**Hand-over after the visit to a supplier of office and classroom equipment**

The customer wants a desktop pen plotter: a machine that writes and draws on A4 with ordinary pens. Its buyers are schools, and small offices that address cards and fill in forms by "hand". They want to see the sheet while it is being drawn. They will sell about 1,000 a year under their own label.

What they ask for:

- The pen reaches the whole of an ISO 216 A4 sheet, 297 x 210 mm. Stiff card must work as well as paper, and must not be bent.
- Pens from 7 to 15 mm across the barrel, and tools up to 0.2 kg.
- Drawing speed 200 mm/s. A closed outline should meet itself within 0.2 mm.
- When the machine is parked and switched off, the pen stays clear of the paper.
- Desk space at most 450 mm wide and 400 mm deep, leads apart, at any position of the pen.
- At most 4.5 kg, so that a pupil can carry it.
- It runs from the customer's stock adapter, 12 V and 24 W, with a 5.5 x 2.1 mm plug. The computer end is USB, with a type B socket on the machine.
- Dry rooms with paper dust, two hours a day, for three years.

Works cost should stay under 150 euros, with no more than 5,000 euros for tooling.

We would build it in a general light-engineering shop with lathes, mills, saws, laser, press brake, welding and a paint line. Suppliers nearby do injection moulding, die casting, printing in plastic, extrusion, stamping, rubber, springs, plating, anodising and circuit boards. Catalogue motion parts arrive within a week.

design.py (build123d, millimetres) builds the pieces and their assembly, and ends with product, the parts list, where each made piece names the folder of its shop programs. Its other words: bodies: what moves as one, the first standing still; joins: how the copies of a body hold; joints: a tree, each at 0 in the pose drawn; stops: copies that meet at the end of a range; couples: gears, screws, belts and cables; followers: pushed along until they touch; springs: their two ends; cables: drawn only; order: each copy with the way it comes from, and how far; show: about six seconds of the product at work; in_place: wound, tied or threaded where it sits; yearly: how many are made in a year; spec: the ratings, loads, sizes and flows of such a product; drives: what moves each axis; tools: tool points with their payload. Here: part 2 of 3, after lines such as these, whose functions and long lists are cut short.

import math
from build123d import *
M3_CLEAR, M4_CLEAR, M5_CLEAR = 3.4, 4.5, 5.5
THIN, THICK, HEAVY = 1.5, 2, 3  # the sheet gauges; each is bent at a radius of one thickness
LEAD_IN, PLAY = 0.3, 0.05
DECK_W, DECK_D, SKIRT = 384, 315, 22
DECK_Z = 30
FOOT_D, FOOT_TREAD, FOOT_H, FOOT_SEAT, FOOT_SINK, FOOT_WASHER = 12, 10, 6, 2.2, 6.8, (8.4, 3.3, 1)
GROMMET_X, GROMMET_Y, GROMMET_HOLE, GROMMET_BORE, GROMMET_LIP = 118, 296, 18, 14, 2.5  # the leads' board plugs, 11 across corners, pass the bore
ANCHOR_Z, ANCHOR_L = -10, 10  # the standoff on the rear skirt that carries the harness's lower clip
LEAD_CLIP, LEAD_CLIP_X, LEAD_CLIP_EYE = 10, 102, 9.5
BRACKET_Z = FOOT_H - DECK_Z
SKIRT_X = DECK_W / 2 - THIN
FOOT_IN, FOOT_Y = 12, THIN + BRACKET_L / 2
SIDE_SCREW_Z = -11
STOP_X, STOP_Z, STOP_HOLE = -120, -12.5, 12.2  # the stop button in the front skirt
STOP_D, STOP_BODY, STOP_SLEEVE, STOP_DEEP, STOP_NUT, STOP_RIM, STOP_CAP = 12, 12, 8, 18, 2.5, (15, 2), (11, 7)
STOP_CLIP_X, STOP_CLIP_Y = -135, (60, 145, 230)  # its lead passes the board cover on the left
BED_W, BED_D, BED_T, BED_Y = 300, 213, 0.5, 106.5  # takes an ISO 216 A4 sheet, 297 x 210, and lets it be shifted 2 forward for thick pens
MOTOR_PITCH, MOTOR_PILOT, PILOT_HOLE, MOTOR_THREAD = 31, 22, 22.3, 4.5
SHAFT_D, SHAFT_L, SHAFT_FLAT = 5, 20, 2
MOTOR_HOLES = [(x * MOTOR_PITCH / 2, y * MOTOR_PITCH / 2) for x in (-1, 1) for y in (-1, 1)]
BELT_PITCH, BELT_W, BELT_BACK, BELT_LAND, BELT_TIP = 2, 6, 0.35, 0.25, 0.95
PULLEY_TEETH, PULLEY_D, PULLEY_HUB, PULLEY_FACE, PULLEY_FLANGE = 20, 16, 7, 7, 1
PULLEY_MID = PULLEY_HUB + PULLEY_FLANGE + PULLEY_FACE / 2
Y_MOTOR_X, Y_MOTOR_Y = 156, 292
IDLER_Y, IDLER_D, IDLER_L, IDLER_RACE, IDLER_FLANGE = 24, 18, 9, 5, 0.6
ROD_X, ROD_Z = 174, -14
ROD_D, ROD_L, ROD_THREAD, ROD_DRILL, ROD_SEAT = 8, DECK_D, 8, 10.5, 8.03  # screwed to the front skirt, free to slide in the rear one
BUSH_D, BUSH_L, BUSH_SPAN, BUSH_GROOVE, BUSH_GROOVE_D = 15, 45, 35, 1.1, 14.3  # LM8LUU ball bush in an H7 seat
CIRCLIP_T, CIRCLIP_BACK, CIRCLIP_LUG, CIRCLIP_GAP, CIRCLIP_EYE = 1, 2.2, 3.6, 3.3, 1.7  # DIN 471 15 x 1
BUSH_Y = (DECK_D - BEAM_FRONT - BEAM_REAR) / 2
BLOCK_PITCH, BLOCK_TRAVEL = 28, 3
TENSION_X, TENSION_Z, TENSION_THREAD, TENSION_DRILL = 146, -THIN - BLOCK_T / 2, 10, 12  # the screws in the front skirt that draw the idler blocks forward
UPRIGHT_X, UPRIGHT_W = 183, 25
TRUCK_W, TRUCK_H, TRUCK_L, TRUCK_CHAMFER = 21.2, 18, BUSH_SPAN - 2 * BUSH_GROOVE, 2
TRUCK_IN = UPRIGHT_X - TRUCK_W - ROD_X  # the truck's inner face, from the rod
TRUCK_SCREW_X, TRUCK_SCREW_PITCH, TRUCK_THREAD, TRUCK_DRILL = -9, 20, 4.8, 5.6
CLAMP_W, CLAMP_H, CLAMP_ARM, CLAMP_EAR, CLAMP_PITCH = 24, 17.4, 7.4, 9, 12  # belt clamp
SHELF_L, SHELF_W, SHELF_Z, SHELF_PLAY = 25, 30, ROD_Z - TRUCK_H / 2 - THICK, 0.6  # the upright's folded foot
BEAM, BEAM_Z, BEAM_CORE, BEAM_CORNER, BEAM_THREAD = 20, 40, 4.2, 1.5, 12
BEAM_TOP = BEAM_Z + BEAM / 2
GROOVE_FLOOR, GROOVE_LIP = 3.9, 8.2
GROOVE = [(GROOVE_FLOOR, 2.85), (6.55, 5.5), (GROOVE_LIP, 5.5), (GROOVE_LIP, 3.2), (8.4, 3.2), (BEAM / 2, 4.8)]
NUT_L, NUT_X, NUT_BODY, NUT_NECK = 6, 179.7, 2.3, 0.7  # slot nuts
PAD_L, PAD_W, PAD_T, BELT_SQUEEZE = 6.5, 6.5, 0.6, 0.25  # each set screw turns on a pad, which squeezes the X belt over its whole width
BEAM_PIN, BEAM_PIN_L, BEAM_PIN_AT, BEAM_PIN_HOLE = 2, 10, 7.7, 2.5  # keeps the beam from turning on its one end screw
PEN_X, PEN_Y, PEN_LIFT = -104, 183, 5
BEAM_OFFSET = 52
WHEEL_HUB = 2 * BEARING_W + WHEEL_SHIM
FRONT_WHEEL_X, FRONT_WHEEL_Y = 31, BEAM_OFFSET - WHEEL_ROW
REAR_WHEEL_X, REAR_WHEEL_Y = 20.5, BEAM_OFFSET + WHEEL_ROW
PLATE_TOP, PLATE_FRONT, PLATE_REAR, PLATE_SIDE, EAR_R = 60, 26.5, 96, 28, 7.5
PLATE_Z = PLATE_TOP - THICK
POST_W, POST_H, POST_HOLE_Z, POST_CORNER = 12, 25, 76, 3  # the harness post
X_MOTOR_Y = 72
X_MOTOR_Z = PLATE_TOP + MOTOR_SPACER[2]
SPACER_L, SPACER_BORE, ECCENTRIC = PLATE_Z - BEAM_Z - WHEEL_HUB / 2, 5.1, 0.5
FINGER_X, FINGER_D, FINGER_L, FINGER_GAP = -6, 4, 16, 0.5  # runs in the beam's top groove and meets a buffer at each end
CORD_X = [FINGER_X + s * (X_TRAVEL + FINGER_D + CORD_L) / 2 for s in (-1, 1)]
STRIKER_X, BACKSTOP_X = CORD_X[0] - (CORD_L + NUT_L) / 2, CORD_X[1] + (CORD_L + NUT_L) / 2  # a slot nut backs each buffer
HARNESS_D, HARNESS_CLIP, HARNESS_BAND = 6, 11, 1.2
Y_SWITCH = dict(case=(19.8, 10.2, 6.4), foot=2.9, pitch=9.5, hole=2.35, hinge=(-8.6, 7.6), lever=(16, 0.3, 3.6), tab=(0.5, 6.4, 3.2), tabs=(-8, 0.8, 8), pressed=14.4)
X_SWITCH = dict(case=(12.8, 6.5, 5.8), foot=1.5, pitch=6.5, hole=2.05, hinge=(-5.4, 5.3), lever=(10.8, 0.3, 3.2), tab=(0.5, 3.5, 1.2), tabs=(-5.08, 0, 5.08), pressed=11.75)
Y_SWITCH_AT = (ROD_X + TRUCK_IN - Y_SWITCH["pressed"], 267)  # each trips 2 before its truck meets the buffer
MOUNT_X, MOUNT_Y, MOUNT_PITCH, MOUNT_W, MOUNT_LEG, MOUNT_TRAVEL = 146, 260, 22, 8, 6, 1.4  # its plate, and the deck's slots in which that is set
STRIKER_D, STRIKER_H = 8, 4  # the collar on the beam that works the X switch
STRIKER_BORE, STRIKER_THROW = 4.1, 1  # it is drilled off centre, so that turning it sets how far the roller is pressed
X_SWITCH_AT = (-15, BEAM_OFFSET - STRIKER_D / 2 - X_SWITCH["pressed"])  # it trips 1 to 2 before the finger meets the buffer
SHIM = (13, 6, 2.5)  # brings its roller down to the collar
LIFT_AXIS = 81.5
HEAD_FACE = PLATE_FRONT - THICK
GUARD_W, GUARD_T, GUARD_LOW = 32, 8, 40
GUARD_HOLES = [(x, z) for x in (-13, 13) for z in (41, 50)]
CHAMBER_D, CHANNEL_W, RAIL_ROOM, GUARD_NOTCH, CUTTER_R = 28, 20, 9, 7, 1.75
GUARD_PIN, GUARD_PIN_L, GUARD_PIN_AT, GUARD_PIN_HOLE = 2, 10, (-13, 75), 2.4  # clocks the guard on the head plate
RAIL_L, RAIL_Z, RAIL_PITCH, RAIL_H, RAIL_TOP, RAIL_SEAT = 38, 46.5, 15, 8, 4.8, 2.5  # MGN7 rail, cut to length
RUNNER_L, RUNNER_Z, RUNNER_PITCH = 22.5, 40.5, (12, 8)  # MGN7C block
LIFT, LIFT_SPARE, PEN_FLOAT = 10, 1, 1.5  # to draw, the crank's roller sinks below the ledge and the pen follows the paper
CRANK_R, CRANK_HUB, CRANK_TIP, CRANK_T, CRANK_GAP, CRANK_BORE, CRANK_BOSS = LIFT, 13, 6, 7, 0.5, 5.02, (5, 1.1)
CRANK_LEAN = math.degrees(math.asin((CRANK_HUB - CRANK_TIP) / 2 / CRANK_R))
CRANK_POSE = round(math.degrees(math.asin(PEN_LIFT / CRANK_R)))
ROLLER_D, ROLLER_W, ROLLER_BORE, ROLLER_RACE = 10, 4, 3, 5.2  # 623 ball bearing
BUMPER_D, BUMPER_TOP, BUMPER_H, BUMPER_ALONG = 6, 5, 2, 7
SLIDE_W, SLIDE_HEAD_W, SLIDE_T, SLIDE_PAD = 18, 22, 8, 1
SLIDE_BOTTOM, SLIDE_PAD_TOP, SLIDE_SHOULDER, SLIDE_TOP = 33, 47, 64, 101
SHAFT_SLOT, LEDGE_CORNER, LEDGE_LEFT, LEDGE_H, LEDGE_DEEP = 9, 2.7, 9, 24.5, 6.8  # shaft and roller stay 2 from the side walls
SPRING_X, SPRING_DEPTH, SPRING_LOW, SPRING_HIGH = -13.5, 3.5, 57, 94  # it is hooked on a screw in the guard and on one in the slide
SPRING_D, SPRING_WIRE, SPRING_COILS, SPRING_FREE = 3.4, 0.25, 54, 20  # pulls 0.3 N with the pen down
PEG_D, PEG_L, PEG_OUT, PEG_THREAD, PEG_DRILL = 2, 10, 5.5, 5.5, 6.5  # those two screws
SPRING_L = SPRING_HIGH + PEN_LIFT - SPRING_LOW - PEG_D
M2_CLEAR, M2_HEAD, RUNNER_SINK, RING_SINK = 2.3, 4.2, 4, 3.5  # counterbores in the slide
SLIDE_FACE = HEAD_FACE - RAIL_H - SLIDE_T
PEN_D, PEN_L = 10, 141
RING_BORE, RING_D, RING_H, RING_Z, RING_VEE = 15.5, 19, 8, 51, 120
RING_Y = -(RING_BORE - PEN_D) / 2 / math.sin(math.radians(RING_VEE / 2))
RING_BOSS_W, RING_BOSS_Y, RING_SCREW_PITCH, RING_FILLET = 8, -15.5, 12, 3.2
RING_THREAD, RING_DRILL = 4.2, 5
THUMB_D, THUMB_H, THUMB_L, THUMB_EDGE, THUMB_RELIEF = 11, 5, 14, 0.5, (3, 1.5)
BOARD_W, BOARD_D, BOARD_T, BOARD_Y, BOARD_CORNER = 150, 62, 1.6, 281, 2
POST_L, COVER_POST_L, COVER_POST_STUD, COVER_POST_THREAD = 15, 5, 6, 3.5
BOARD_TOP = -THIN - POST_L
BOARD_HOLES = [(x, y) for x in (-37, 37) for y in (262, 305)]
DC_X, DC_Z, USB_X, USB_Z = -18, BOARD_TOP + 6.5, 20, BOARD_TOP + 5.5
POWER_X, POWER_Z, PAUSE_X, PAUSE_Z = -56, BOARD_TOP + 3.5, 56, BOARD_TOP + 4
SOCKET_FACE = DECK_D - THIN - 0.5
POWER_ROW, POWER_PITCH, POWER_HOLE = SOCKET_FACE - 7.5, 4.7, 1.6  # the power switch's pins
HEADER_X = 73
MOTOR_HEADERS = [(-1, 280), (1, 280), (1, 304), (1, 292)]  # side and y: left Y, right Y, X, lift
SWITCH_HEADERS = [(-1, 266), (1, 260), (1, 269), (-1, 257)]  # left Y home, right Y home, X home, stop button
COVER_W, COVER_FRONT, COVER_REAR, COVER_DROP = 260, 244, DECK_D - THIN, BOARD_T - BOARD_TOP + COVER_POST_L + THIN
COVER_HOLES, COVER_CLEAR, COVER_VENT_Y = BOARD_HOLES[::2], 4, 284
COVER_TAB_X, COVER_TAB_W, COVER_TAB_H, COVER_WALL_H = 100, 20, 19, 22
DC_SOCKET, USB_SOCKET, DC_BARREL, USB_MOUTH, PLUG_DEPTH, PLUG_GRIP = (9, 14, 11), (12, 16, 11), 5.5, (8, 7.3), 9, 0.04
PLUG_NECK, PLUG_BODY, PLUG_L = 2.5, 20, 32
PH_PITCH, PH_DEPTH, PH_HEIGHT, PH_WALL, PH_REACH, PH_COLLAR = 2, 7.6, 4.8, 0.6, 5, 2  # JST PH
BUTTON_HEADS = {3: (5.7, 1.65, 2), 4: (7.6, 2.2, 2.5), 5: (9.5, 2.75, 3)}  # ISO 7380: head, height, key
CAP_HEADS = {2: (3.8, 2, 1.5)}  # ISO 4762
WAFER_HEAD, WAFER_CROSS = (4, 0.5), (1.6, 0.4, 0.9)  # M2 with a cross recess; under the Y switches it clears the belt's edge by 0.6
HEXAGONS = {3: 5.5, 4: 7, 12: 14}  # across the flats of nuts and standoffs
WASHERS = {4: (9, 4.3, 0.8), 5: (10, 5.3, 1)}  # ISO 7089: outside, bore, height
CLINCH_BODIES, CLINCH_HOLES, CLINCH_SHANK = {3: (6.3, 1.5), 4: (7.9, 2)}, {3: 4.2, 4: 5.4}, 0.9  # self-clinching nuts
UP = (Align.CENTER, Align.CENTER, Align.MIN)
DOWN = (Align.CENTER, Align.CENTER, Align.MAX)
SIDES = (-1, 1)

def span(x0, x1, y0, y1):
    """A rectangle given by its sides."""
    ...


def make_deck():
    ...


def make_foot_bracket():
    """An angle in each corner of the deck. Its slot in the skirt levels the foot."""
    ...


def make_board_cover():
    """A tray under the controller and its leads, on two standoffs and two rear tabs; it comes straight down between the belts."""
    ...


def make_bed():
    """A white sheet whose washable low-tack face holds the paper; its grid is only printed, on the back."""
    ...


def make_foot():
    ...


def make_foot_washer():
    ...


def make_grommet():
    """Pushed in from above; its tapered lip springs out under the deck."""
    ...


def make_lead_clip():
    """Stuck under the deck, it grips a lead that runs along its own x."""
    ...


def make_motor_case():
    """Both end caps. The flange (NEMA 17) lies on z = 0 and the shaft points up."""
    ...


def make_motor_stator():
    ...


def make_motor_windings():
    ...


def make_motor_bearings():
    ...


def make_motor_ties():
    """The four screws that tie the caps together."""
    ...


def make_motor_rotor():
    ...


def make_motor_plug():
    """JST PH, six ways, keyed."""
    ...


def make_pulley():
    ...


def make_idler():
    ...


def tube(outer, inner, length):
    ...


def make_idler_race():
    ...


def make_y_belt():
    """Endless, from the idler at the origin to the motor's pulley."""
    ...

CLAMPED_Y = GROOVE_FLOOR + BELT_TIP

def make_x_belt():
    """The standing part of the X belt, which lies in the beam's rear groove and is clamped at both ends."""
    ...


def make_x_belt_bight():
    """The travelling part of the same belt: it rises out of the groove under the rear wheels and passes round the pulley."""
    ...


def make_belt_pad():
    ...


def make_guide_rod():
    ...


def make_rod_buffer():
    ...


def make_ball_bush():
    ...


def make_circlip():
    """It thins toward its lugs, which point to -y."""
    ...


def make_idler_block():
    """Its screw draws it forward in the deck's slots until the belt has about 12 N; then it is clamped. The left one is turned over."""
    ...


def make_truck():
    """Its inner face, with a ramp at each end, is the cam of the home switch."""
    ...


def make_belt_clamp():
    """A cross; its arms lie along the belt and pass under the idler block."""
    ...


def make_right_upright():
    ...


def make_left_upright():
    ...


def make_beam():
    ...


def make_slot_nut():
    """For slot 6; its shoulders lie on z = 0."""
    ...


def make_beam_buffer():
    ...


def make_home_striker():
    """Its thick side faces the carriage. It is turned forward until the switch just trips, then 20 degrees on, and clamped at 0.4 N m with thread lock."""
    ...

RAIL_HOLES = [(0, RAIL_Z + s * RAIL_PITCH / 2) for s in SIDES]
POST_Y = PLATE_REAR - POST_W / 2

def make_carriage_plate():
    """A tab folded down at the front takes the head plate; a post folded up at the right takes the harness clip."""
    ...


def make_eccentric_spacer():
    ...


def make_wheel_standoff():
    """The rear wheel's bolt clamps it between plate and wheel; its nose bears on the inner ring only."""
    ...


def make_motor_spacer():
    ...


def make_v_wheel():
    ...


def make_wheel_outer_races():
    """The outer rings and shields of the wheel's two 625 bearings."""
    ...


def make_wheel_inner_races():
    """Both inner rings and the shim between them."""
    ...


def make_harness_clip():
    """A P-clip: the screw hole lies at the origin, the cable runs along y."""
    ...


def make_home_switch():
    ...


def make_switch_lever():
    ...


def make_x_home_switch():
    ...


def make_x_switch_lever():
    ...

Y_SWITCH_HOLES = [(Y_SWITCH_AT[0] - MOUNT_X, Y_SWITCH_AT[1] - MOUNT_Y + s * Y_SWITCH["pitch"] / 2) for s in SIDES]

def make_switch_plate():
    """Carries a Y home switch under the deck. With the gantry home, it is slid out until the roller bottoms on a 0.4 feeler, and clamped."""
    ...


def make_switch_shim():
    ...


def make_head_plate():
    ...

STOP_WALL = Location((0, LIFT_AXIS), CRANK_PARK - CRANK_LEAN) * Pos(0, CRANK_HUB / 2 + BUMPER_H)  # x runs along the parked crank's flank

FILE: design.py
def crank_chamber():
    """Round, but for the flat wall that carries the bumper."""
    with BuildSketch() as chamber:
        with Locations(Location((0, LIFT_AXIS), 180)):
            Circle(CHAMBER_D / 2)
        with Locations(STOP_WALL):
            Rectangle(CHAMBER_D, CHAMBER_D, align=(Align.CENTER, Align.MIN), mode=Mode.SUBTRACT)
        fillet(chamber.vertices(), CUTTER_R)
    return chamber.sketch


def guard_window():
    with BuildSketch() as window:
        add(span(-CHANNEL_W / 2, CHANNEL_W / 2, RUNNER_Z - RUNNER_L / 2 - PEN_FLOAT, RUNNER_Z + RUNNER_L / 2 + LIFT + LIFT_SPARE))
        add(span(-RAIL_ROOM / 2, RAIL_ROOM / 2, RUNNER_Z, LIFT_AXIS))
        fillet(window.vertices().filter_by(lambda v: abs(v.X) > RAIL_ROOM), CUTTER_R)
        with Locations((0, RAIL_Z - RAIL_L / 2 + 1.5)):
            RectangleRounded(RAIL_ROOM + 2, 4.5, CUTTER_R)
        add(crank_chamber())
    return window.sketch


def guard_outline():
    with BuildSketch() as outline:
        with Locations((0, (GUARD_LOW + LIFT_AXIS) / 2)):
            SlotCenterToCenter(LIFT_AXIS - GUARD_LOW, GUARD_W, rotation=90)
        with Locations((0, LIFT_AXIS - MOTOR_PITCH / 2)), GridLocations(MOTOR_PITCH, 0, 2, 1):
            Circle(GUARD_NOTCH / 2, mode=Mode.SUBTRACT)
    return outline.sketch


def make_lift_guard():
    """The oval round crank and rail; the ends of its channel keep the block on its rail, beyond the crank's stroke."""
    with BuildPart() as guard:
        extrude(guard_outline(), amount=GUARD_T)
        extrude(guard_window(), amount=GUARD_T, dir=(0, 0, 1), mode=Mode.SUBTRACT)
        with Locations(*GUARD_HOLES):
            Hole(M3_CLEAR / 2)
        with Locations(GUARD_PIN_AT):
            Hole(GUARD_PIN / 2)
        with Locations((SPRING_X, SPRING_LOW, GUARD_T)):
            CounterBoreHole(1.6 / 2, PEG_D / 2, PEG_THREAD, PEG_DRILL)
    return guard.part


def make_crank_bumper():
    with BuildPart() as bumper:
        Cone(BUMPER_TOP / 2, BUMPER_D / 2, BUMPER_H, align=DOWN)
    return bumper.part


def crank_outline():
    lean = math.radians(CRANK_LEAN)
    flank = [(centre + d / 2 * math.sin(lean), d / 2 * math.cos(lean)) for centre, d in ((CRANK_R, CRANK_TIP), (0, CRANK_HUB))]
    with BuildSketch() as outline:
        Circle(CRANK_HUB / 2)
        Polygon(*flank, *[(x, -y) for x, y in flank[::-1]], align=None)
        with Locations((CRANK_R, 0)):
            Circle(CRANK_TIP / 2)
    return outline.sketch


def make_crank():
    with BuildPart() as crank:
        extrude(crank_outline(), amount=CRANK_T)
        Hole(CRANK_BORE / 2)
        chamfer(crank.edges().filter_by(GeomType.CIRCLE).filter_by(lambda e: e.is_closed), LEAD_IN)
        with Locations((CRANK_R, 0, CRANK_T)):
            Cylinder(CRANK_BOSS[0] / 2, CRANK_BOSS[1], align=UP)
            Hole(ROLLER_BORE / 2)
        with Locations(Location((0, 0, CRANK_T / 2), (0, -90, 0))):
            Cylinder(3 / 2, CRANK_HUB, align=UP, mode=Mode.SUBTRACT)
    return crank.part


def make_crank_roller():
    """The outer ring and shields of the bearing."""
    with BuildPart() as roller:
        Cylinder(ROLLER_D / 2, ROLLER_W, align=UP)
        with Locations((0, 0, 0), (0, 0, ROLLER_W)):
            Cylinder(8.2 / 2, 0.6, mode=Mode.SUBTRACT)
        Hole((ROLLER_RACE + PLAY) / 2)
    return roller.part


def make_roller_race():
    return tube(ROLLER_RACE, ROLLER_BORE, ROLLER_W)


LEDGE_Z = LIFT_AXIS + ROLLER_D / 2
RUNNER_HOLES = [(x * RUNNER_PITCH[0] / 2, RUNNER_Z + z * RUNNER_PITCH[1] / 2) for x in SIDES for z in SIDES]
RING_HOLES = [(s * RING_SCREW_PITCH / 2, RING_Z) for s in SIDES]


def slide_outline():
    half = [(SLIDE_W / 2, SLIDE_BOTTOM), (SLIDE_W / 2, SLIDE_SHOULDER - 4), (SLIDE_HEAD_W / 2, SLIDE_SHOULDER), (SLIDE_HEAD_W / 2, SLIDE_TOP)]
    with BuildSketch() as outline:
        Polygon(*half, *[(-x, y) for x, y in half[::-1]], align=None)
        rows = outline.vertices().group_by(Axis.Y)
        fillet(rows[1] + rows[2], 5)
        rows = outline.vertices().group_by(Axis.Y)
        fillet(rows[0] + rows[-1], 1.5)
        with Locations((0, LIFT_AXIS - LIFT / 2)):
            SlotCenterToCenter(LIFT, SHAFT_SLOT, rotation=90, mode=Mode.SUBTRACT)
    return outline.sketch


def crank_pocket():
    right, low = SLIDE_HEAD_W / 2 + 2 * LEDGE_CORNER, LEDGE_Z - LEDGE_H
    with BuildSketch() as pocket:
        Polygon((right, low), (right, LEDGE_Z), (-LEDGE_LEFT, LEDGE_Z), (-LEDGE_LEFT, low + LEDGE_LEFT), (0, low), align=None)
        fillet(pocket.vertices(), LEDGE_CORNER)
    return pocket.sketch


def make_pen_slide():
    """Its pad lies on z = 0. The crank's roller lifts the ledge of its pocket and leaves it when the pen meets the paper."""
    with BuildPart() as slide:
        extrude(slide_outline(), amount=SLIDE_T, dir=(0, 0, 1))
        extrude(span(-SLIDE_HEAD_W, SLIDE_HEAD_W, SLIDE_PAD_TOP, SLIDE_TOP), amount=SLIDE_PAD, mode=Mode.SUBTRACT)
        extrude(crank_pocket(), amount=LEDGE_DEEP, mode=Mode.SUBTRACT)
        with Locations(*[(x, y, SLIDE_T) for x, y in RUNNER_HOLES]):
            CounterBoreHole(M2_CLEAR / 2, M2_HEAD / 2, RUNNER_SINK)
        with Locations(*[Location((x, y, 0), (180, 0, 0)) for x, y in RING_HOLES]):
            CounterBoreHole(M2_CLEAR / 2, M2_HEAD / 2, RING_SINK)
        with Locations(Location((-SLIDE_HEAD_W / 2, SPRING_HIGH, SPRING_DEPTH), (0, -90, 0))):
            CounterBoreHole(1.6 / 2, PEG_D / 2, PEG_THREAD, PEG_DRILL)
    return slide.part


def clamp_outline():
    slope = math.radians(90 - RING_VEE / 2)
    touch = (RING_BORE / 2 * math.sin(slope), RING_Y + RING_BORE / 2 * math.cos(slope))
    with BuildSketch() as opening:
        with Locations((0, RING_Y)):
            Circle(RING_BORE / 2)
        Polygon((-touch[0], touch[1]), touch, (0, PEN_D / 2 / math.cos(slope)), align=None)
        fillet(opening.vertices().sort_by(Axis.Y)[-1], RING_FILLET)
    with BuildSketch() as outline:
        with Locations((0, RING_Y)):
            Circle(RING_D / 2)
        add(span(-RING_D / 2, RING_D / 2, RING_Y, SLIDE_FACE))
        add(span(-RING_BOSS_W / 2, RING_BOSS_W / 2, RING_BOSS_Y, RING_Y))
        fillet(outline.vertices().group_by(Axis.Y)[1], RING_FILLET)
        add(opening.sketch, mode=Mode.SUBTRACT)
    return outline.sketch


def make_pen_clamp():
    """The thumb screw presses a pen of 7 to 15 mm into the vee at the back of the ring."""
    with BuildPart() as clamp:
        extrude(clamp_outline(), amount=RING_H / 2, both=True)
        with Locations(Location((0, RING_BOSS_Y, 0), (90, 0, 0))):
            Hole(4 / 2, RING_Y - RING_BOSS_Y)
        with Locations(*[Location((x, SLIDE_FACE, 0), (-90, 0, 0)) for x, _ in RING_HOLES]):
            CounterBoreHole(1.6 / 2, 2 / 2, RING_THREAD, RING_DRILL)
    return clamp.part


def make_thumb_screw():
    with BuildPart() as screw:
        Cylinder(THUMB_D / 2, THUMB_H, align=UP)
        chamfer(screw.edges().filter_by(GeomType.CIRCLE), THUMB_EDGE)
        Cylinder(THUMB_RELIEF[0] / 2, THUMB_RELIEF[1], align=DOWN)
        with Locations((0, 0, -THUMB_L)):
            Cylinder(4 / 2, THUMB_L - THUMB_RELIEF[1], align=UP)
        chamfer(screw.edges().sort_by(Axis.Z)[0], THUMB_EDGE)
    return screw.part


def make_pen_spring():
    """A tension spring with a loop at each end."""
    return tube(SPRING_D, SPRING_D - 2 * SPRING_WIRE, SPRING_L)


def rail_section(play):
    half = [(3.5 + play, 0), (3.5 + play, 2.2), (2.9 + play, 2.8), (2.9 + play, 3.3), (3.5 + play, 3.9), (3.5 + play, RAIL_TOP + play)]
    with BuildSketch() as section:
        Polygon(*half, *[(-u, v) for u, v in half[::-1]], align=None)
    return section.sketch


def make_lift_rail():
    with BuildPart() as rail:
        extrude(Plane.XZ * rail_section(0), amount=RAIL_L / 2, both=True)
        with Locations((0, 0, RAIL_TOP)), GridLocations(0, RAIL_PITCH, 1, 2):
            CounterBoreHole(2.4 / 2, M2_HEAD / 2, RAIL_TOP - RAIL_SEAT)
    return rail.part


def make_lift_block():
    with BuildPart() as block:
        with Locations((0, 0, 1.5)):
            Box(17, 13.5, RAIL_H - 1.5, align=UP)
            Box(16.5, RUNNER_L, RAIL_H - 1.9, align=UP)
        extrude(Plane.XZ * rail_section(PLAY), amount=RUNNER_L, both=True, mode=Mode.SUBTRACT)
        with Locations((0, 0, RAIL_H)), GridLocations(*RUNNER_PITCH, 2, 2):
            Hole(2 / 2, 2.5)
    return block.part


def make_pen():
    with BuildPart() as pen:
        with BuildSketch(Plane.XZ):
            Polygon((0, 0), (0.4, 0), (1.2, 4), (3.8, 13), (PEN_D / 2, 24), (PEN_D / 2, PEN_L - 6), (3.8, PEN_L - 5.5), (3.8, PEN_L - 1), (2.8, PEN_L), (0, PEN_L), align=None)
        revolve(axis=Axis.Z)
        with BuildSketch(Plane.XZ):  # pocket clip
            with Locations((PEN_D / 2, PEN_L - 7)):
                Polygon((-1, 0), (-1, -6), (1.2, -6), (1.2, -46), (2, -48), (3, -46), (3, -1), align=None)
        extrude(amount=2, both=True)
    return pen.part


# ---------------------------------------------------------------- electrics

def make_controller_board():
    with BuildPart() as board:
        with BuildSketch():
            RectangleRounded(BOARD_W, BOARD_D, BOARD_CORNER)
            with Locations(*[(x, y - BOARD_Y) for x, y in BOARD_HOLES]):
                Circle(3.2 / 2, mode=Mode.SUBTRACT)
            with Locations((USB_X, SOCKET_FACE - BOARD_Y - 10.3)), GridLocations(12, 0, 2, 1):  # legs of the two sockets
                Circle(2.3 / 2, mode=Mode.SUBTRACT)
            with Locations((DC_X, SOCKET_FACE - BOARD_Y - 10.7)), Locations((0, 3), (0, -3), Location((-4.7, 0), 90)):
                SlotOverall(3, 1, mode=Mode.SUBTRACT)
            with Locations((POWER_X, POWER_ROW - BOARD_Y)), GridLocations(POWER_PITCH, 0, 3, 1):
                Circle(POWER_HOLE / 2, mode=Mode.SUBTRACT)
        extrude(amount=BOARD_T)
    return board.part


def hexagon(d, length):
    """A nut or standoff, tapped right through."""
    with BuildPart() as part:
        with BuildSketch():
            RegularPolygon(HEXAGONS[d] / 2, 6, major_radius=False, rotation=30)
            Circle(d / 2, mode=Mode.SUBTRACT)
        extrude(amount=length)
    return part.part


def make_board_standoff():
    return hexagon(3, POST_L)


def make_anchor_standoff():
    return hexagon(4, ANCHOR_L)


def make_cover_standoff():
    with BuildPart() as post:
        add(hexagon(3, COVER_POST_L))
        with Locations((0, 0, -COVER_POST_STUD)):
            Cylinder(3 / 2, COVER_POST_STUD + COVER_POST_L - COVER_POST_THREAD, align=UP)
    return post.part


BEHIND = (Align.CENTER, Align.MAX, Align.MIN)  # sockets stand on the board with their mouths on y = 0, facing +y


def make_dc_socket():
    """For a 5.5 x 2.1 barrel plug."""
    with BuildPart() as socket:
        Box(*DC_SOCKET, align=BEHIND)
        with Locations(Location((0, 0, DC_Z - BOARD_TOP), (-90, 0, 0))):
            Hole((DC_BARREL - PLUG_GRIP) / 2, PLUG_DEPTH)
    return socket.part


def make_dc_plug():
    with BuildPart() as plug:
        with BuildSketch():
            barrel = [(0, -PLUG_DEPTH), (DC_BARREL / 2 - LEAD_IN, -PLUG_DEPTH), (DC_BARREL / 2, LEAD_IN - PLUG_DEPTH), (DC_BARREL / 2, PLUG_NECK)]
            Polygon(*barrel, (4.5, PLUG_NECK), (4.5, PLUG_BODY), (3, PLUG_BODY + 3), (2.4, PLUG_L), (0, PLUG_L), align=None)
        revolve(axis=Axis.Y)
    return plug.part


def usb_mouth(over):
    """USB 2.0 type B."""
    with BuildSketch() as mouth:
        Rectangle(*[size + over for size in USB_MOUTH])
        chamfer(mouth.vertices().group_by(Axis.Y)[-1], 1.4)
    return mouth.sketch


def make_usb_socket():
    with BuildPart() as socket:
        Box(*USB_SOCKET, align=BEHIND)
        extrude(Pos(0, 0, USB_Z - BOARD_TOP) * (Plane.XZ * usb_mouth(0)), amount=PLUG_DEPTH, dir=(0, -1, 0), mode=Mode.SUBTRACT)
    return socket.part


def make_usb_plug():
    with BuildPart() as plug:
        extrude(Plane.XZ.offset(PLUG_DEPTH) * usb_mouth(PLUG_GRIP), amount=PLUG_DEPTH + PLUG_NECK, dir=(0, 1, 0))
        with BuildSketch(Plane.XZ.offset(-PLUG_NECK)):
            RectangleRounded(12, 11, 2)
        extrude(amount=-PLUG_BODY)
        with Locations(Location((0, PLUG_NECK + PLUG_BODY, 0), (-90, 0, 0))):
            Cone(3.6, 2.6, PLUG_L - PLUG_NECK - PLUG_BODY, align=UP)
    return plug.part


def make_power_switch():
    with BuildPart() as switch:
        with Locations((0, -3, 0)):
            Box(13, 7, 7, align=BEHIND)
        with Locations((-2, 1.5, POWER_Z - BOARD_TOP)):
            Box(4, 9, 4)
    return switch.part


def make_pause_button():
    with BuildPart() as button:
        with Locations((0, -1.5, 0)):
            Box(7.4, 4, 7.4, align=BEHIND)
        with Locations(Location((0, -1.5, PAUSE_Z - BOARD_TOP), (-90, 0, 0))):
            Cylinder(3.5 / 2, 5.8, align=UP)
    return button.part


def make_stop_button():
    """Its rim lies on z = 0 and its cap points up; a sleeve covers the terminals."""
    with BuildPart() as button:
        for d, height in (STOP_RIM, STOP_CAP):
            Cylinder(d / 2, height, align=UP)
        Cylinder(STOP_D / 2, STOP_BODY, align=DOWN)
        Cylinder(STOP_SLEEVE / 2, STOP_DEEP, align=DOWN)
    return button.part


def make_stop_nut():
    return hexagon(STOP_D, STOP_NUT)


def header(ways):
    """JST PH, 2 mm pitch, side entry, with its key slot."""
    with BuildPart() as part:
        Box(PH_PITCH * (ways + 1), PH_DEPTH, PH_HEIGHT, align=BEHIND)
        with Locations((0, 0, PH_WALL)):
            Box(PH_PITCH * (ways + 1) - 2 * PH_WALL, PH_REACH, PH_HEIGHT - 2 * PH_WALL, align=BEHIND, mode=Mode.SUBTRACT)
            Box(PH_PITCH, PH_REACH, PH_HEIGHT, align=BEHIND, mode=Mode.SUBTRACT)
    return part.part


def housing(ways):
    """JST PH crimp housing, with its key."""
    with BuildPart() as part:
        with Locations((0, 0, PH_WALL - PLUG_GRIP / 2)):
            Box(PH_PITCH * (ways + 1) - 2 * PH_WALL + PLUG_GRIP, PH_REACH, PH_HEIGHT - 2 * PH_WALL + PLUG_GRIP, align=BEHIND)
            Box(PH_PITCH, PH_REACH, PH_HEIGHT - PH_WALL, align=BEHIND)
        with Locations((0, PH_COLLAR, PH_WALL / 2)):
            Box(PH_PITCH * (ways + 1), PH_COLLAR, PH_HEIGHT - PH_WALL / 2, align=BEHIND)
    return part.part


def make_motor_socket():
    return header(4)


def make_switch_socket():
    return header(2)


def make_motor_lead_plug():
    return housing(4)


def make_switch_lead_plug():
    return housing(2)


# ---------------------------------------------------------------- standard parts

def socket_screw(d, length, heads):
    head, height, key = heads[d]
    with BuildPart() as screw:
        with BuildSketch(Plane.XZ):
            with BuildLine():
                rim, crown = ((head / 2, height * 0.15), (key * 0.65, height)) if heads is BUTTON_HEADS else ((head / 2, height * 0.9), (head / 2 - height * 0.1, height))
                Polyline(crown, (0, height), (0, -length), (d * 0.38, -length), (d / 2, d * 0.12 - length), (d / 2, 0), (head / 2, 0), rim)
                RadiusArc(crown, rim, head / 2)
            make_face()
        revolve(axis=Axis.Z)
        with BuildSketch(Plane.XY.offset(height)):
            RegularPolygon(key / 2, 6, major_radius=False)
        extrude(amount=-height * 0.6, mode=Mode.SUBTRACT)
    return screw.part


def make_button_screw(d, length):
    return socket_screw(d, length, BUTTON_HEADS)


def make_cap_screw(d, length):
    return socket_screw(d, length, CAP_HEADS)


def make_wafer_screw(length):
    with BuildPart() as screw:
        Cylinder(WAFER_HEAD[0] / 2, WAFER_HEAD[1], align=UP)
        Cylinder(2 / 2, length, align=DOWN)
        with Locations((0, 0, WAFER_HEAD[1])), PolarLocations(0, 2, angular_range=180):
            Box(*WAFER_CROSS, align=DOWN, mode=Mode.SUBTRACT)
    return screw.part


def make_set_screw(d, length):
    with BuildPart() as screw:
        Cylinder(d / 2, length, align=DOWN)
        chamfer(screw.edges().sort_by(Axis.Z)[0], d * 0.12)
        with BuildSketch():
            RegularPolygon(d / 4, 6, major_radius=False)
        extrude(amount=-d * 0.4, mode=Mode.SUBTRACT)
    return screw.part


def make_lock_nut():
    with BuildPart() as nut:
        with BuildSketch():
            RegularPolygon(8 / 2, 6, major_radius=False)
        extrude(amount=4.7)
        with Locations((0, 0, 4.7)):
            Cone(7.5 / 2, 6.4 / 2, 1.5, align=UP)
        Hole(5 / 2)
    return nut.part


def make_finger_nut():
    with BuildPart() as nut:
        add(hexagon(FINGER_D, 3.2), rotation=(0, 0, 30))
    return nut.part


def make_clinch_nut(d):
    body, height = CLINCH_BODIES[d]
    with BuildPart() as nut:
        Cylinder(body / 2, height, align=UP)
        Cylinder(CLINCH_HOLES[d] / 2, CLINCH_SHANK, align=DOWN)
        Hole(d / 2)
    return nut.part


def make_washer(d):
    return tube(*WASHERS[d])


def make_spring_pin(d, length):
    """ISO 8752, as it sits in its hole; free, it is 0.3 to 0.5 thicker. Its slot faces -y."""
    with BuildPart() as pin:
        Cylinder(d / 2, length, align=DOWN)
        chamfer(pin.edges().filter_by(GeomType.CIRCLE), 0.1 * d)
        Hole(0.3 * d)
        Box(0.12 * d, d, length, align=(Align.CENTER, Align.MAX, Align.MAX), mode=Mode.SUBTRACT)
    return pin.part


# ---------------------------------------------------------------- places

def facing(way, x, y, z):
    """A place whose own z axis points that way."""
    turns = {"up": (0, 0, 0), "down": (180, 0, 0), "front": (90, 0, 0), "rear": (-90, 0, 0), 1: (0, 90, 0), -1: (0, -90, 0)}
    return Location((x, y, z), turns[way])


def point(frame, x=0, y=0, z=0):
    return [round(v, 3) for v in (frame * Pos(x, y, z)).position]


def copies(name, *numbers):
    return [f"{name}-{n}" for n in numbers]


def series(name, first, last):
    return copies(name, *range(first, last + 1))


BEAM_Y = PEN_Y + BEAM_OFFSET
on_deck = Pos(0, 0, DECK_Z)
on_gantry = on_deck * Pos(0, BEAM_Y, 0)
on_head = on_deck * Pos(PEN_X, PEN_Y, 0)
on_slide = on_head * Pos(0, 0, PEN_LIFT)
outward = {-1: Rot(0, 0, 180), 1: Rot(0, 0, 0)}
turned_over = {-1: Rot(0, 180, 0), 1: Rot(0, 0, 0)}

# The motors, in this order: left Y, right Y, X, lift
motors = [*[on_deck * facing("down", s * Y_MOTOR_X, Y_MOTOR_Y, 0) * Rot(0, 0, -s * 90) for s in SIDES],
          on_head * facing("down", 0, X_MOTOR_Y, X_MOTOR_Z) * Rot(0, 0, 90),
          on_head * facing("front", 0, PLATE_FRONT, LIFT_AXIS) * Rot(0, 0, 90)]
rotors = [*motors[:3], motors[3] * Rot(0, 0, 90 + CRANK_POSE)]
pulleys = [m * Pos(0, 0, reach - PULLEY_MID) for m, reach in zip(motors, (-ROD_Z, -ROD_Z, X_MOTOR_Z - BEAM_Z))]
idlers = [on_deck * Pos(s * Y_MOTOR_X, IDLER_Y, ROD_Z) for s in SIDES]
brackets = [on_deck * Pos(s * SKIRT_X, y, BRACKET_Z) * outward[s] for y in (DECK_D - FOOT_Y, FOOT_Y) for s in SIDES]
trucks = [on_gantry * Pos(s * ROD_X, BUSH_Y, ROD_Z) * outward[s] for s in SIDES]
wheels = [on_head * Pos(s * x, y, BEAM_Z) for x, y in ((FRONT_WHEEL_X, FRONT_WHEEL_Y), (REAR_WHEEL_X, REAR_WHEEL_Y)) for s in SIDES]
y_switches = [on_deck * facing(way, s * Y_SWITCH_AT[0], Y_SWITCH_AT[1], -THIN - THICK - Y_SWITCH["case"][2] / 2) * Rot(0, 0, -s * 90) for s, way in zip(SIDES, ("up", "down"))]
x_switch = on_head * facing("down", *X_SWITCH_AT, PLATE_Z - SHIM[2] - X_SWITCH["case"][2] / 2) * Rot(0, 0, 180)
striker_seat = on_gantry * Pos(STRIKER_X, 0, BEAM_TOP + WASHERS[4][0] / 2 - GROOVE[-1][1])  # the collar's washer centres itself in the vee of the top groove
head_face = on_head * facing("front", 0, HEAD_FACE, 0)
slide_pad = on_slide * facing("front", 0, HEAD_FACE - RAIL_H, 0)
crank_place = head_face * Pos(0, LIFT_AXIS, CRANK_GAP) * Rot(0, 0, CRANK_POSE)
roller_place = crank_place * Pos(CRANK_R, 0, CRANK_T + CRANK_BOSS[1])
spring_place = head_face * facing("rear", SPRING_X, SPRING_LOW + PEG_D / 2, RAIL_H + SPRING_DEPTH)
cover_screws = [on_deck * facing("rear", s * COVER_TAB_X, DECK_D, SIDE_SCREW_Z) for s in SIDES]
harness_places = [on_head * facing(1, PLATE_SIDE, POST_Y, POST_HOLE_Z) * Rot(0, 0, 180),
                  on_deck * facing("front", GROMMET_X + HARNESS_CLIP, DECK_D - THIN - ANCHOR_L, ANCHOR_Z) * Rot(0, 0, 180)]
pads = [on_gantry * facing("rear", s * NUT_X, CLAMPED_Y + BELT_BACK - BELT_SQUEEZE, BEAM_Z) for s in SIDES]
motor_headers = [on_deck * Pos(s * HEADER_X, y, BOARD_TOP) * Rot(0, 0, -s * 90) for s, y in MOTOR_HEADERS]
switch_headers = [on_deck * Pos(s * HEADER_X, y, BOARD_TOP) * Rot(0, 0, -s * 90) for s, y in SWITCH_HEADERS]

if __name__ == "__main__":
    def placed(piece, places):
        return [place * piece for place in places]

    m3x4, m3x5, m3x6, m3x8, m4x8, m5x35 = [make_button_screw(*size) for size in ((3, 4), (3, 5), (3, 6), (3, 8), (4, 8), (5, 35))]
    assembly = Compound(children=[
        on_deck * make_deck(),  # Deck-1
        on_deck * Pos(0, BED_Y, 0) * make_bed(),  # Bed-1
        on_deck * facing("front", STOP_X, 0, STOP_Z) * make_stop_button(),  # Stop button-1
        on_deck * facing("front", STOP_X, THIN + STOP_NUT, STOP_Z) * make_stop_nut(),  # Stop nut-1
        *placed(make_foot_bracket(), brackets),  # Foot bracket
        *placed(m3x5, [b * facing(1, THIN, 0, SIDE_SCREW_Z - BRACKET_Z) for b in brackets]),  # Bracket screw
        *placed(make_foot(), [b * Pos(-FOOT_IN, 0, 0) for b in brackets]),  # Foot
        *placed(make_foot_washer(), [b * Pos(-FOOT_IN, 0, 0) for b in brackets]),  # Foot washer
        *placed(m3x6, [b * facing("down", -FOOT_IN, 0, -FOOT_SEAT) for b in brackets]),  # Foot screw
        *placed(make_grommet(), [on_deck * Pos(s * GROMMET_X, GROMMET_Y, 0) for s in SIDES]),  # Grommet

        *placed(make_lead_clip(), [*[on_deck * facing("down", s * LEAD_CLIP_X, Y_MOTOR_Y, -THIN) for s in SIDES], *[on_deck * facing("down", STOP_CLIP_X, y, -THIN) * Rot(0, 0, 90) for y in STOP_CLIP_Y]]),  # Lead clip

        *placed(make_motor_case(), motors),  # Motor case
        *placed(make_motor_stator(), motors),  # Motor stator
        *placed(make_motor_windings(), motors),  # Motor windings
        *placed(make_motor_bearings(), motors),  # Motor bearings
        *placed(make_motor_ties(), motors),  # Motor ties
        *placed(make_motor_plug(), motors),  # Motor plug
        *placed(make_motor_rotor(), rotors),  # Motor rotor
        *placed(m3x5, [m * Pos(x, y, THIN) for m in motors[:2] for x, y in MOTOR_HOLES]),  # Y motor screw
        *placed(make_motor_spacer(), [motors[2] * Pos(x, y) for x, y in MOTOR_HOLES]),  # Motor spacer
        *placed(m3x8, [motors[2] * Pos(x, y, X_MOTOR_Z - PLATE_Z) for x, y in MOTOR_HOLES]),  # X motor screw
        *placed(m3x6, [motors[3] * Pos(x, y, THICK) for x, y in MOTOR_HOLES]),  # Motor screw
        *placed(make_pulley(), pulleys),  # Pulley
        *placed(make_set_screw(3, 5), [p * facing(*way, PULLEY_HUB / 2) for p in pulleys for way in ((1, SHAFT_FLAT + 5, 0), ("rear", 0, SHAFT_D / 2 + 5))]),  # Pulley set screw

        *placed(make_idler_block(), [on_deck * Pos(s * Y_MOTOR_X, IDLER_Y, TENSION_Z) * turned_over[s] for s in SIDES]),  # Idler block
        *placed(make_button_screw(3, 12), [on_deck * facing("front", s * TENSION_X, 0, TENSION_Z) for s in SIDES]),  # Tension screw
        *placed(m4x8, [on_deck * Pos(s * Y_MOTOR_X, IDLER_Y + k * BLOCK_PITCH / 2, 0) for s in SIDES for k in SIDES]),  # Idler block screw
        *placed(make_idler(), idlers),  # Idler
        *placed(make_idler_race(), [i * Pos(0, 0, -IDLER_L / 2) for i in idlers]),  # Idler race
        *placed(make_button_screw(3, 14), [i * facing("down", 0, 0, -IDLER_L / 2) for i in idlers]),  # Idler screw
        *placed(make_y_belt(), idlers),  # Y belt
        *placed(make_guide_rod(), [on_deck * facing("rear", s * ROD_X, THIN, ROD_Z) for s in SIDES]),  # Guide rod
        *placed(m4x8, [on_deck * facing("front", s * ROD_X, 0, ROD_Z) for s in SIDES]),  # Rod screw
        *placed(make_rod_buffer(), [on_deck * facing(way, s * ROD_X, y, ROD_Z) for way, y in (("rear", THIN), ("front", DECK_D - THIN)) for s in SIDES]),  # Rod buffer
        *placed(make_switch_plate(), [on_deck * Pos(s * MOUNT_X, MOUNT_Y, -THIN - THICK / 2) * turned_over[s] * Pos(0, 0, -THICK / 2) for s in SIDES]),  # Switch plate
        *placed(m3x4, [on_deck * Pos(s * (MOUNT_X + MOUNT_PITCH / 2), MOUNT_Y) for s in SIDES]),  # Outer plate screw
        *placed(m3x4, [on_deck * Pos(s * (MOUNT_X - MOUNT_PITCH / 2), MOUNT_Y) for s in SIDES]),  # Inner plate screw
        *placed(make_home_switch(), y_switches),  # Home switch
        *placed(make_switch_lever(), y_switches),  # Switch lever
        *placed(make_wafer_screw(8), [on_deck * facing("down", s * (MOUNT_X + x), MOUNT_Y + y, -THIN - THICK - Y_SWITCH["case"][2]) for s in SIDES for x, y in Y_SWITCH_HOLES]),  # Switch screw

        *placed(make_truck(), trucks),  # Truck
        *placed(make_ball_bush(), [on_gantry * facing("rear", s * ROD_X, BUSH_Y - BUSH_L / 2, ROD_Z) for s in SIDES]),  # Ball bush
        *placed(make_circlip(), [on_gantry * facing("front", s * ROD_X, BUSH_Y + k * (TRUCK_L + CIRCLIP_T) / 2, ROD_Z) for k in SIDES for s in SIDES]),  # Circlip
        *placed(make_belt_clamp(), [t * facing(-1, TRUCK_IN, 0, 0) * Rot(0, 0, 90) for t in trucks]),  # Belt clamp
        *placed(m3x6, [t * facing(-1, TRUCK_IN - THICK, 0, s * CLAMP_PITCH / 2) for t in trucks for s in SIDES]),  # Belt clamp screw
        on_gantry * Pos(-UPRIGHT_X, 0, 0) * make_left_upright(),  # Left upright-1
        on_gantry * Pos(UPRIGHT_X, 0, 0) * make_right_upright(),  # Right upright-1
        *placed(m3x6, [t * facing("down", TRUCK_SCREW_X, s * TRUCK_SCREW_PITCH / 2, SHELF_Z - ROD_Z) for t in trucks for s in SIDES]),  # Truck screw
        on_gantry * Pos(0, 0, BEAM_Z) * make_beam(),  # Beam-1
        *placed(make_button_screw(5, 12), [on_gantry * facing(s, s * (UPRIGHT_X + THICK), 0, BEAM_Z) for s in SIDES]),  # Beam screw
        *placed(make_spring_pin(BEAM_PIN, BEAM_PIN_L), [on_gantry * facing(s, s * (UPRIGHT_X + THICK), BEAM_PIN_AT, BEAM_Z - BEAM_PIN_AT) for s in SIDES]),  # Beam pin
        *placed(make_slot_nut(), [on_gantry * facing(way, x, 0, BEAM_Z) * Pos(0, 0, GROOVE_LIP) for way, x in (("rear", -NUT_X), ("rear", NUT_X), ("up", STRIKER_X), ("up", BACKSTOP_X))]),  # Slot nut
        *placed(make_beam_buffer(), [on_gantry * Pos(x, 0, BEAM_Z + GROOVE_FLOOR) for x in CORD_X]),  # Beam buffer
        striker_seat * make_washer(4),  # Striker washer-1
        striker_seat * Pos(STRIKER_THROW, 0, WASHERS[4][2]) * make_home_striker(),  # Home striker-1
        striker_seat * Pos(0, 0, WASHERS[4][2] + STRIKER_H) * make_button_screw(4, 10),  # Striker screw-1
        on_gantry * Pos(BACKSTOP_X, 0, BEAM_Z + GROOVE_FLOOR + 5) * make_set_screw(4, 5),  # Backstop screw-1
        on_gantry * Pos(0, 0, BEAM_Z) * make_x_belt(),  # X belt-1
        on_head * Pos(0, BEAM_OFFSET, BEAM_Z) * make_x_belt_bight(),  # X belt bight-1
        *placed(make_belt_pad(), pads),  # Belt pad
        *placed(make_set_screw(4, 3), [p * Pos(0, 0, PAD_T + 3) for p in pads]),  # Belt set screw

        on_head * Pos(0, 0, PLATE_Z) * make_carriage_plate(),  # Carriage plate-1
        *placed(make_v_wheel(), wheels),  # V wheel
        *placed(make_wheel_outer_races(), wheels),  # Wheel outer races
        *placed(make_wheel_inner_races(), [w * Pos(0, 0, -WHEEL_HUB / 2) for w in wheels]),  # Wheel inner races
        *placed(make_eccentric_spacer(), [on_head * Pos(s * (FRONT_WHEEL_X - ECCENTRIC), FRONT_WHEEL_Y, PLATE_Z) * outward[s] for s in SIDES]),  # Eccentric spacer
        *placed(make_washer(5), [w * Pos(0, 0, PLATE_TOP - BEAM_Z) for w in wheels[:2]]),  # Washer
        *placed(m5x35, [w * Pos(0, 0, PLATE_TOP + WASHERS[5][2] - BEAM_Z) for w in wheels[:2]]),  # Front wheel bolt
        *placed(make_lock_nut(), [w * facing("down", 0, 0, -WHEEL_HUB / 2) for w in wheels]),  # Lock nut
        *placed(make_wheel_standoff(), [w * Pos(0, 0, PLATE_Z - BEAM_Z) for w in wheels[2:]]),  # Wheel standoff
        *placed(m5x35, [w * Pos(0, 0, PLATE_TOP - BEAM_Z) for w in wheels[2:]]),  # Rear wheel bolt
        on_head * Pos(FINGER_X, BEAM_OFFSET, BEAM_Z + GROOVE_FLOOR + FINGER_GAP + FINGER_L) * make_set_screw(FINGER_D, FINGER_L),  # Stop finger-1
        on_head * facing("down", FINGER_X, BEAM_OFFSET, PLATE_Z) * make_finger_nut(),  # Finger nut-1
        *placed(make_harness_clip(), harness_places),  # Harness clip
        *placed(make_washer(4), [h * Pos(0, 0, 2 * HARNESS_BAND) for h in harness_places]),  # Harness washer
        *placed(m4x8, [h * Pos(0, 0, 2 * HARNESS_BAND + WASHERS[4][2]) for h in harness_places]),  # Harness screw
        harness_places[0] * facing("down", 0, 0, -THICK) * make_clinch_nut(4),  # Harness nut-1
        harness_places[1] * Pos(0, 0, -ANCHOR_L) * make_anchor_standoff(),  # Anchor standoff-1
        harness_places[1] * facing("down", 0, 0, -ANCHOR_L - THIN) * make_button_screw(4, 6),  # Anchor screw-1
        on_head * Pos(*X_SWITCH_AT, PLATE_Z - SHIM[2]) * make_switch_shim(),  # Switch shim-1
        x_switch * make_x_home_switch(),  # X home switch-1
        x_switch * make_x_switch_lever(),  # X switch lever-1
        *placed(make_cap_screw(2, 10), [x_switch * Pos(s * X_SWITCH["pitch"] / 2, 0, X_SWITCH["case"][2] / 2) for s in SIDES]),  # X switch screw

        head_face * Pos(0, 0, -THICK) * make_head_plate(),  # Head plate-1
        head_face * make_lift_guard(),  # Lift guard-1
        *placed(make_button_screw(3, 14), [head_face * Pos(x, z, GUARD_T) for x, z in GUARD_HOLES]),  # Guard screw
        *placed(make_clinch_nut(3), [head_face * facing("down", x, z, -2 * THICK) for x, z in GUARD_HOLES]),  # Guard nut
        head_face * Pos(*GUARD_PIN_AT, GUARD_T + LEAD_IN) * make_spring_pin(GUARD_PIN, GUARD_PIN_L),  # Guard pin-1
        head_face * STOP_WALL * facing("rear", BUMPER_ALONG, 0, GUARD_T / 2) * make_crank_bumper(),  # Crank bumper-1
        head_face * Pos(0, RAIL_Z, 0) * make_lift_rail(),  # Lift rail-1
        *placed(make_cap_screw(2, 5), [head_face * Pos(x, z, RAIL_SEAT) for x, z in RAIL_HOLES]),  # Rail screw
        head_face * Pos(0, RUNNER_Z + PEN_LIFT, 0) * make_lift_block(),  # Lift block-1
        crank_place * make_crank(),  # Crank-1
        roller_place * make_crank_roller(),  # Crank roller-1
        roller_place * make_roller_race(),  # Roller race-1
        roller_place * Pos(0, 0, ROLLER_W) * m3x8,  # Crank pin-1
        crank_place * facing(-1, -SHAFT_FLAT - 4, 0, CRANK_T / 2) * make_set_screw(3, 4),  # Crank set screw-1
        slide_pad * make_pen_slide(),  # Pen slide-1
        *placed(make_cap_screw(2, 6), [slide_pad * Pos(x, z, SLIDE_T - RUNNER_SINK) for x, z in RUNNER_HOLES]),  # Slide screw
        spring_place * make_pen_spring(),  # Pen spring-1
        *placed(make_cap_screw(PEG_D, PEG_L), [head_face * Pos(SPRING_X, SPRING_LOW, GUARD_T + PEG_OUT), slide_pad * facing(-1, -SLIDE_HEAD_W / 2 - PEG_OUT, SPRING_HIGH, SPRING_DEPTH)]),  # Spring screw
        on_slide * Pos(0, 0, RING_Z) * make_pen_clamp(),  # Pen clamp-1
        *placed(make_cap_screw(2, 8), [slide_pad * facing("down", x, z, RING_SINK) for x, z in RING_HOLES]),  # Pen clamp screw
        on_slide * facing("front", 0, -PEN_D / 2 - THUMB_L, RING_Z) * make_thumb_screw(),  # Thumb screw-1
        on_slide * Pos(0, 0, BED_T) * Rot(0, 0, -20) * make_pen(),  # Pen-1

        on_deck * Pos(0, BOARD_Y, BOARD_TOP - BOARD_T) * make_controller_board(),  # Controller board-1
        *placed(make_board_standoff(), [on_deck * Pos(x, y, BOARD_TOP) for x, y in BOARD_HOLES]),  # Board standoff
        *placed(m3x6, [on_deck * facing(way, x, y, z) for way, z, holes in (("up", 0, BOARD_HOLES), ("down", BOARD_TOP - BOARD_T, BOARD_HOLES[1::2])) for x, y in holes]),  # Board screw
        *placed(make_cover_standoff(), [on_deck * facing("down", x, y, BOARD_TOP - BOARD_T) for x, y in COVER_HOLES]),  # Cover standoff
        on_deck * Pos(DC_X, SOCKET_FACE, BOARD_TOP) * make_dc_socket(),  # DC socket-1
        on_deck * Pos(DC_X, SOCKET_FACE, DC_Z) * make_dc_plug(),  # DC plug-1
        on_deck * Pos(USB_X, SOCKET_FACE, BOARD_TOP) * make_usb_socket(),  # USB socket-1
        on_deck * Pos(USB_X, SOCKET_FACE, USB_Z) * make_usb_plug(),  # USB plug-1
        on_deck * Pos(POWER_X, SOCKET_FACE, BOARD_TOP) * make_power_switch(),  # Power switch-1
        on_deck * Pos(PAUSE_X, SOCKET_FACE, BOARD_TOP) * make_pause_button(),  # Pause button-1
        *placed(make_motor_socket(), motor_headers),  # Motor socket
        *placed(make_motor_lead_plug(), motor_headers),  # Motor lead plug
        *placed(make_switch_socket(), switch_headers),  # Switch socket
        *placed(make_switch_lead_plug(), switch_headers),  # Switch lead plug
        on_deck * make_board_cover(),  # Board cover-1
        *placed(make_clinch_nut(3), [c * facing("down", 0, 0, -2 * THIN) for c in cover_screws]),  # Cover nut
        *placed(m3x5, cover_screws),  # Cover screw
        *placed(m3x4, [on_deck * facing("down", x, y, -COVER_DROP) for x, y in COVER_HOLES]),  # Cover floor screw
    ])


# ---------------------------------------------------------------- the product

LEFT, RIGHT, FRONT, REAR, BELOW, ABOVE = [-1, 0, 0], [1, 0, 0], [0, -1, 0], [0, 1, 0], [0, 0, -1], [0, 0, 1]
BLACK, ANODISED = "black paint", "#1b1c1e anodised"
STEPPER = "NEMA stepper motor 17, 42 x 23, D shaft 5, 0.13 N m, 1 A, with plug-in lead"
IDLER = "toothed idler pulley GT2, 20 teeth, bore 3, with ball bearings"
X_BELT = "timing belt GT2, 2 mm pitch, 6 wide, open, 410 long"
V_WHEEL = "V-wheel 24 x 10, acetal, with two 625 ball bearings and a 1 mm shim, 11 over the hub"
RAIL = "profile rail and carriage miniature 7, standard, 38 long, 0.98 kN"
SWITCH = "subminiature microswitch with roller lever, 20 x 10, 5 A"
SMALL_SWITCH = "subminiature microswitch with roller lever, 13 x 6, 3 A"
FOOT = "rubber foot 12 x 6, screw hole M3, 3 kg"
STOP_BUTTON = "panel push-button, normally closed, hole 12, red cap, 1 A, with nut"
BRIGHT_SCREWS = ("Bracket screw", "Idler block screw", "Tension screw", "Outer plate screw", "Beam screw", "Striker screw", "Y motor screw", "X motor screw", "Motor screw", "Guard screw",
                 "Crank pin", "Slide screw", "Spring screw", "Harness screw")


def made(folder, material, finish, **more):
    return {"folder": folder, "material": material, "finish": finish, **more}


def bought(name, material, finish, grams, **more):
    return {"bought": name, "material": material, "finish": finish, "grams": grams, **more}


def spring_pin(size, shear, grams):
    return bought(f"slotted spring pin ISO 8752 {size}, heavy duty, {shear} kN", "spring steel", "blackened steel", grams, flexible=True)


def thread(d, pitch, start, end, male=False):
    return {"male": male, "d": d, "pitch": pitch, "from": start, "to": end}


def put(names, way, travel=40):
    return {"put": [names] if isinstance(names, str) else names, "from": way, "travel": travel}


def motor_parts(n, rotor=True):
    return [f"Motor {part}-{n}" for part in ("case", "stator", "windings", "bearings", "ties", "plug", "rotor")[:6 + rotor]]


def wheel_parts(n):
    return [f"V wheel-{n}", f"Wheel outer races-{n}", f"Wheel inner races-{n}"]


def motor_with_pulley(n):
    ways = (REAR, RIGHT) if n == 2 else (FRONT, LEFT)
    return {"group": f"motor {n}", "steps": [{"put": motor_parts(n)}, put(f"Pulley-{n}", BELOW), *[put(f"Pulley set screw-{k}", way) for k, way in enumerate(ways, 2 * n - 1)]]}


def side_steps(n, upright, inboard):
    """One side of the Y axis. The belt is clamped to its truck on the bench, and looped over pulley and idler while the block is loose."""
    pair = (2 * n - 1, 2 * n)
    return [
        motor_with_pulley(n), put(f"@motor {n}", ABOVE), put(series("Y motor screw", 4 * n - 3, 4 * n), BELOW),
        {"group": f"switch {n}", "steps": [{"put": [f"Switch plate-{n}"]}, put([f"Home switch-{n}", f"Switch lever-{n}"], BELOW), put(copies("Switch screw", *pair), BELOW)]},
        put(f"@switch {n}", BELOW), put([f"Outer plate screw-{n}", f"Inner plate screw-{n}"], ABOVE),
        {"group": f"idler {n}", "steps": [{"put": [f"Idler block-{n}"]}, put([f"Idler-{n}", f"Idler race-{n}"], BELOW), put(f"Idler screw-{n}", BELOW)]},
        {"group": f"side {n}", "steps": [
            {"put": [f"Truck-{n}"]}, put(f"Ball bush-{n}", FRONT, 60), put(f"Circlip-{n}", FRONT), put(f"Circlip-{n + 2}", REAR),
            put(f"Y belt-{n}", inboard), {"put": [f"Belt clamp-{n}"], "path": [[2 * inboard[0], 0, 0], [0, 0, 30]]}, put(copies("Belt clamp screw", *pair), inboard),
            put(upright, BELOW, 90), put(copies("Truck screw", *pair), BELOW)]},
        put(f"@idler {n}", BELOW), put(f"@side {n}", BELOW, 90), put(copies("Rod buffer", n, n + 2), BELOW), put(f"Guide rod-{n}", REAR, ROD_L + 5), put(f"Rod screw-{n}", FRONT),
        put(copies("Idler block screw", *pair), ABOVE), put(f"Tension screw-{n}", FRONT)]


def wire(d, finish, *points):
    return {"d": d, "finish": finish, "through": [list(p) for p in points]}


def base_at(x, y, z, way):
    return "base", point(on_deck, x, y, z), way


def head_at(x, y, z, way):
    return "carriage", point(on_head, x, y, z), way


LEAD_Z, LEAD_END = BOARD_TOP + 2.5, HEADER_X + PH_COLLAR
HARNESS_X, HARNESS_Z = PLATE_SIDE + HARNESS_D / 2 + HARNESS_BAND, POST_HOLE_Z + HARNESS_CLIP
HARNESS_END, HARNESS_ROOT, HARNESS_LOW = POST_Y - 7, DECK_D - THIN - ANCHOR_L - HARNESS_D / 2 - HARNESS_BAND, ANCHOR_Z - 5
DEGREES_A_MM = 360 / (PULLEY_TEETH * BELT_PITCH)
CAR = [(-100, 50, 0.4), (-95, 80, 0.3), (-35, 90, 0.4), (-5, 115, 0.3), (50, 115, 0.4), (105, 80, 0.4), (105, 50, 0.3), (-100, 50, 1.3)]  # x, y, seconds

product = {
    "name": "A4 flatbed pen plotter",
    "yearly": 1000,
    "pieces": {
        "Deck": made("deck", "steel DC01", BLACK),
        "Board cover": made("board_cover", "steel DC01", BLACK),
        "Foot bracket": made("foot_bracket", "steel DC01", "blackened steel"),
        "Bed": made("bed", "PET", "white plastic"),
        "Idler block": made("idler_block", "aluminium 6061-T6", "aluminium"),
        "Guide rod": made("guide_rod", "hardened shaft steel", "ground steel"),
        "Truck": made("truck", "aluminium 6061-T6", "aluminium"),
        "Belt clamp": made("belt_clamp", "structural steel S355", "zinc steel"),
        "Belt pad": made("belt_pad", "stainless steel 304", "stainless steel"),
        "Switch plate": made("switch_plate", "structural steel S355", "blackened steel"),
        "Switch shim": made("switch_shim", "steel DC01", "blackened steel"),
        "Left upright": made("left_upright", "mild steel S235", BLACK),
        "Right upright": made("right_upright", "mild steel S235", BLACK),
        "Beam": made("beam", "aluminium 6063-T6", ANODISED),
        "Home striker": made("home_striker", "aluminium 6061-T6", ANODISED),
        "Carriage plate": made("carriage_plate", "mild steel S235", BLACK),
        "Eccentric spacer": made("eccentric_spacer", "stainless steel 303", "stainless steel"),
        "Wheel standoff": made("wheel_standoff", "aluminium 6061-T6", "aluminium"),
        "Head plate": made("head_plate", "stainless steel 304", "stainless steel"),
        "Lift guard": made("lift_guard", "aluminium 6061-T6", ANODISED),
        "Crank": made("crank", "aluminium 6061-T6", "aluminium"),
        "Pen slide": made("pen_slide", "aluminium 6061-T6", "aluminium"),
        "Pen clamp": made("pen_clamp", "aluminium 6061-T6", "aluminium", threads=[thread(4, 0.7, [0, RING_BOSS_Y, 0], [0, RING_Y - RING_BORE / 2, 0])]),
        "Thumb screw": made("thumb_screw", "stainless steel 303", "stainless steel", threads=[thread(4, 0.7, [0, 0, -THUMB_RELIEF[1]], [0, 0, -THUMB_L], True)]),
        "Pen spring": made("pen_spring", "stainless steel 304", "stainless steel"),
        "Rod buffer": made("rod_buffer", "rubber NBR", "black rubber"),
        "Beam buffer": made("beam_buffer", "rubber NBR", "black rubber"),
        "Controller board": made("controller_board", "FR4", "green plastic"),

        "Motor case": bought(STEPPER, "die-cast aluminium", "#2c2e31 paint", 32, threads=[thread(3, 0.5, [x, y, 0], [x, y, -MOTOR_THREAD]) for x, y in MOTOR_HOLES]),
        "Motor stator": bought(STEPPER, "laminated steel", BLACK, 52),
        "Motor windings": bought(STEPPER, "copper", "copper", 14),
        "Motor bearings": bought(STEPPER, "bearing steel", "ground steel", 9),
        "Motor ties": bought(STEPPER, "steel", "zinc steel", 4),
        "Motor plug": bought(STEPPER, "pa6", "white plastic", 0.5),
        "Motor rotor": bought(STEPPER, "steel", "ground steel", 29),
        "Pulley": bought("timing pulley GT2, 20 teeth, 6 mm belt, bore 5", "aluminium 6061", "aluminium", 6,
                         threads=[thread(3, 0.5, *[[x * d / 2, y * d / 2, PULLEY_HUB / 2] for d in (SHAFT_D, PULLEY_D)]) for x, y in ((1, 0), (0, 1))]),
        "Idler": bought(IDLER, "aluminium 6061", "aluminium", 3.5),
        "Idler race": bought(IDLER, "bearing steel", "ground steel", 1),
        "Y belt": bought("timing belt GT2, 2 mm pitch, 6 wide, endless, 576 long", "rubber", "black rubber", 4.3, flexible=True),
        "X belt": bought(X_BELT, "rubber", "black rubber", 2.8, flexible=True),
        "X belt bight": bought(X_BELT, "rubber", "black rubber", 0.5, flexible=True),
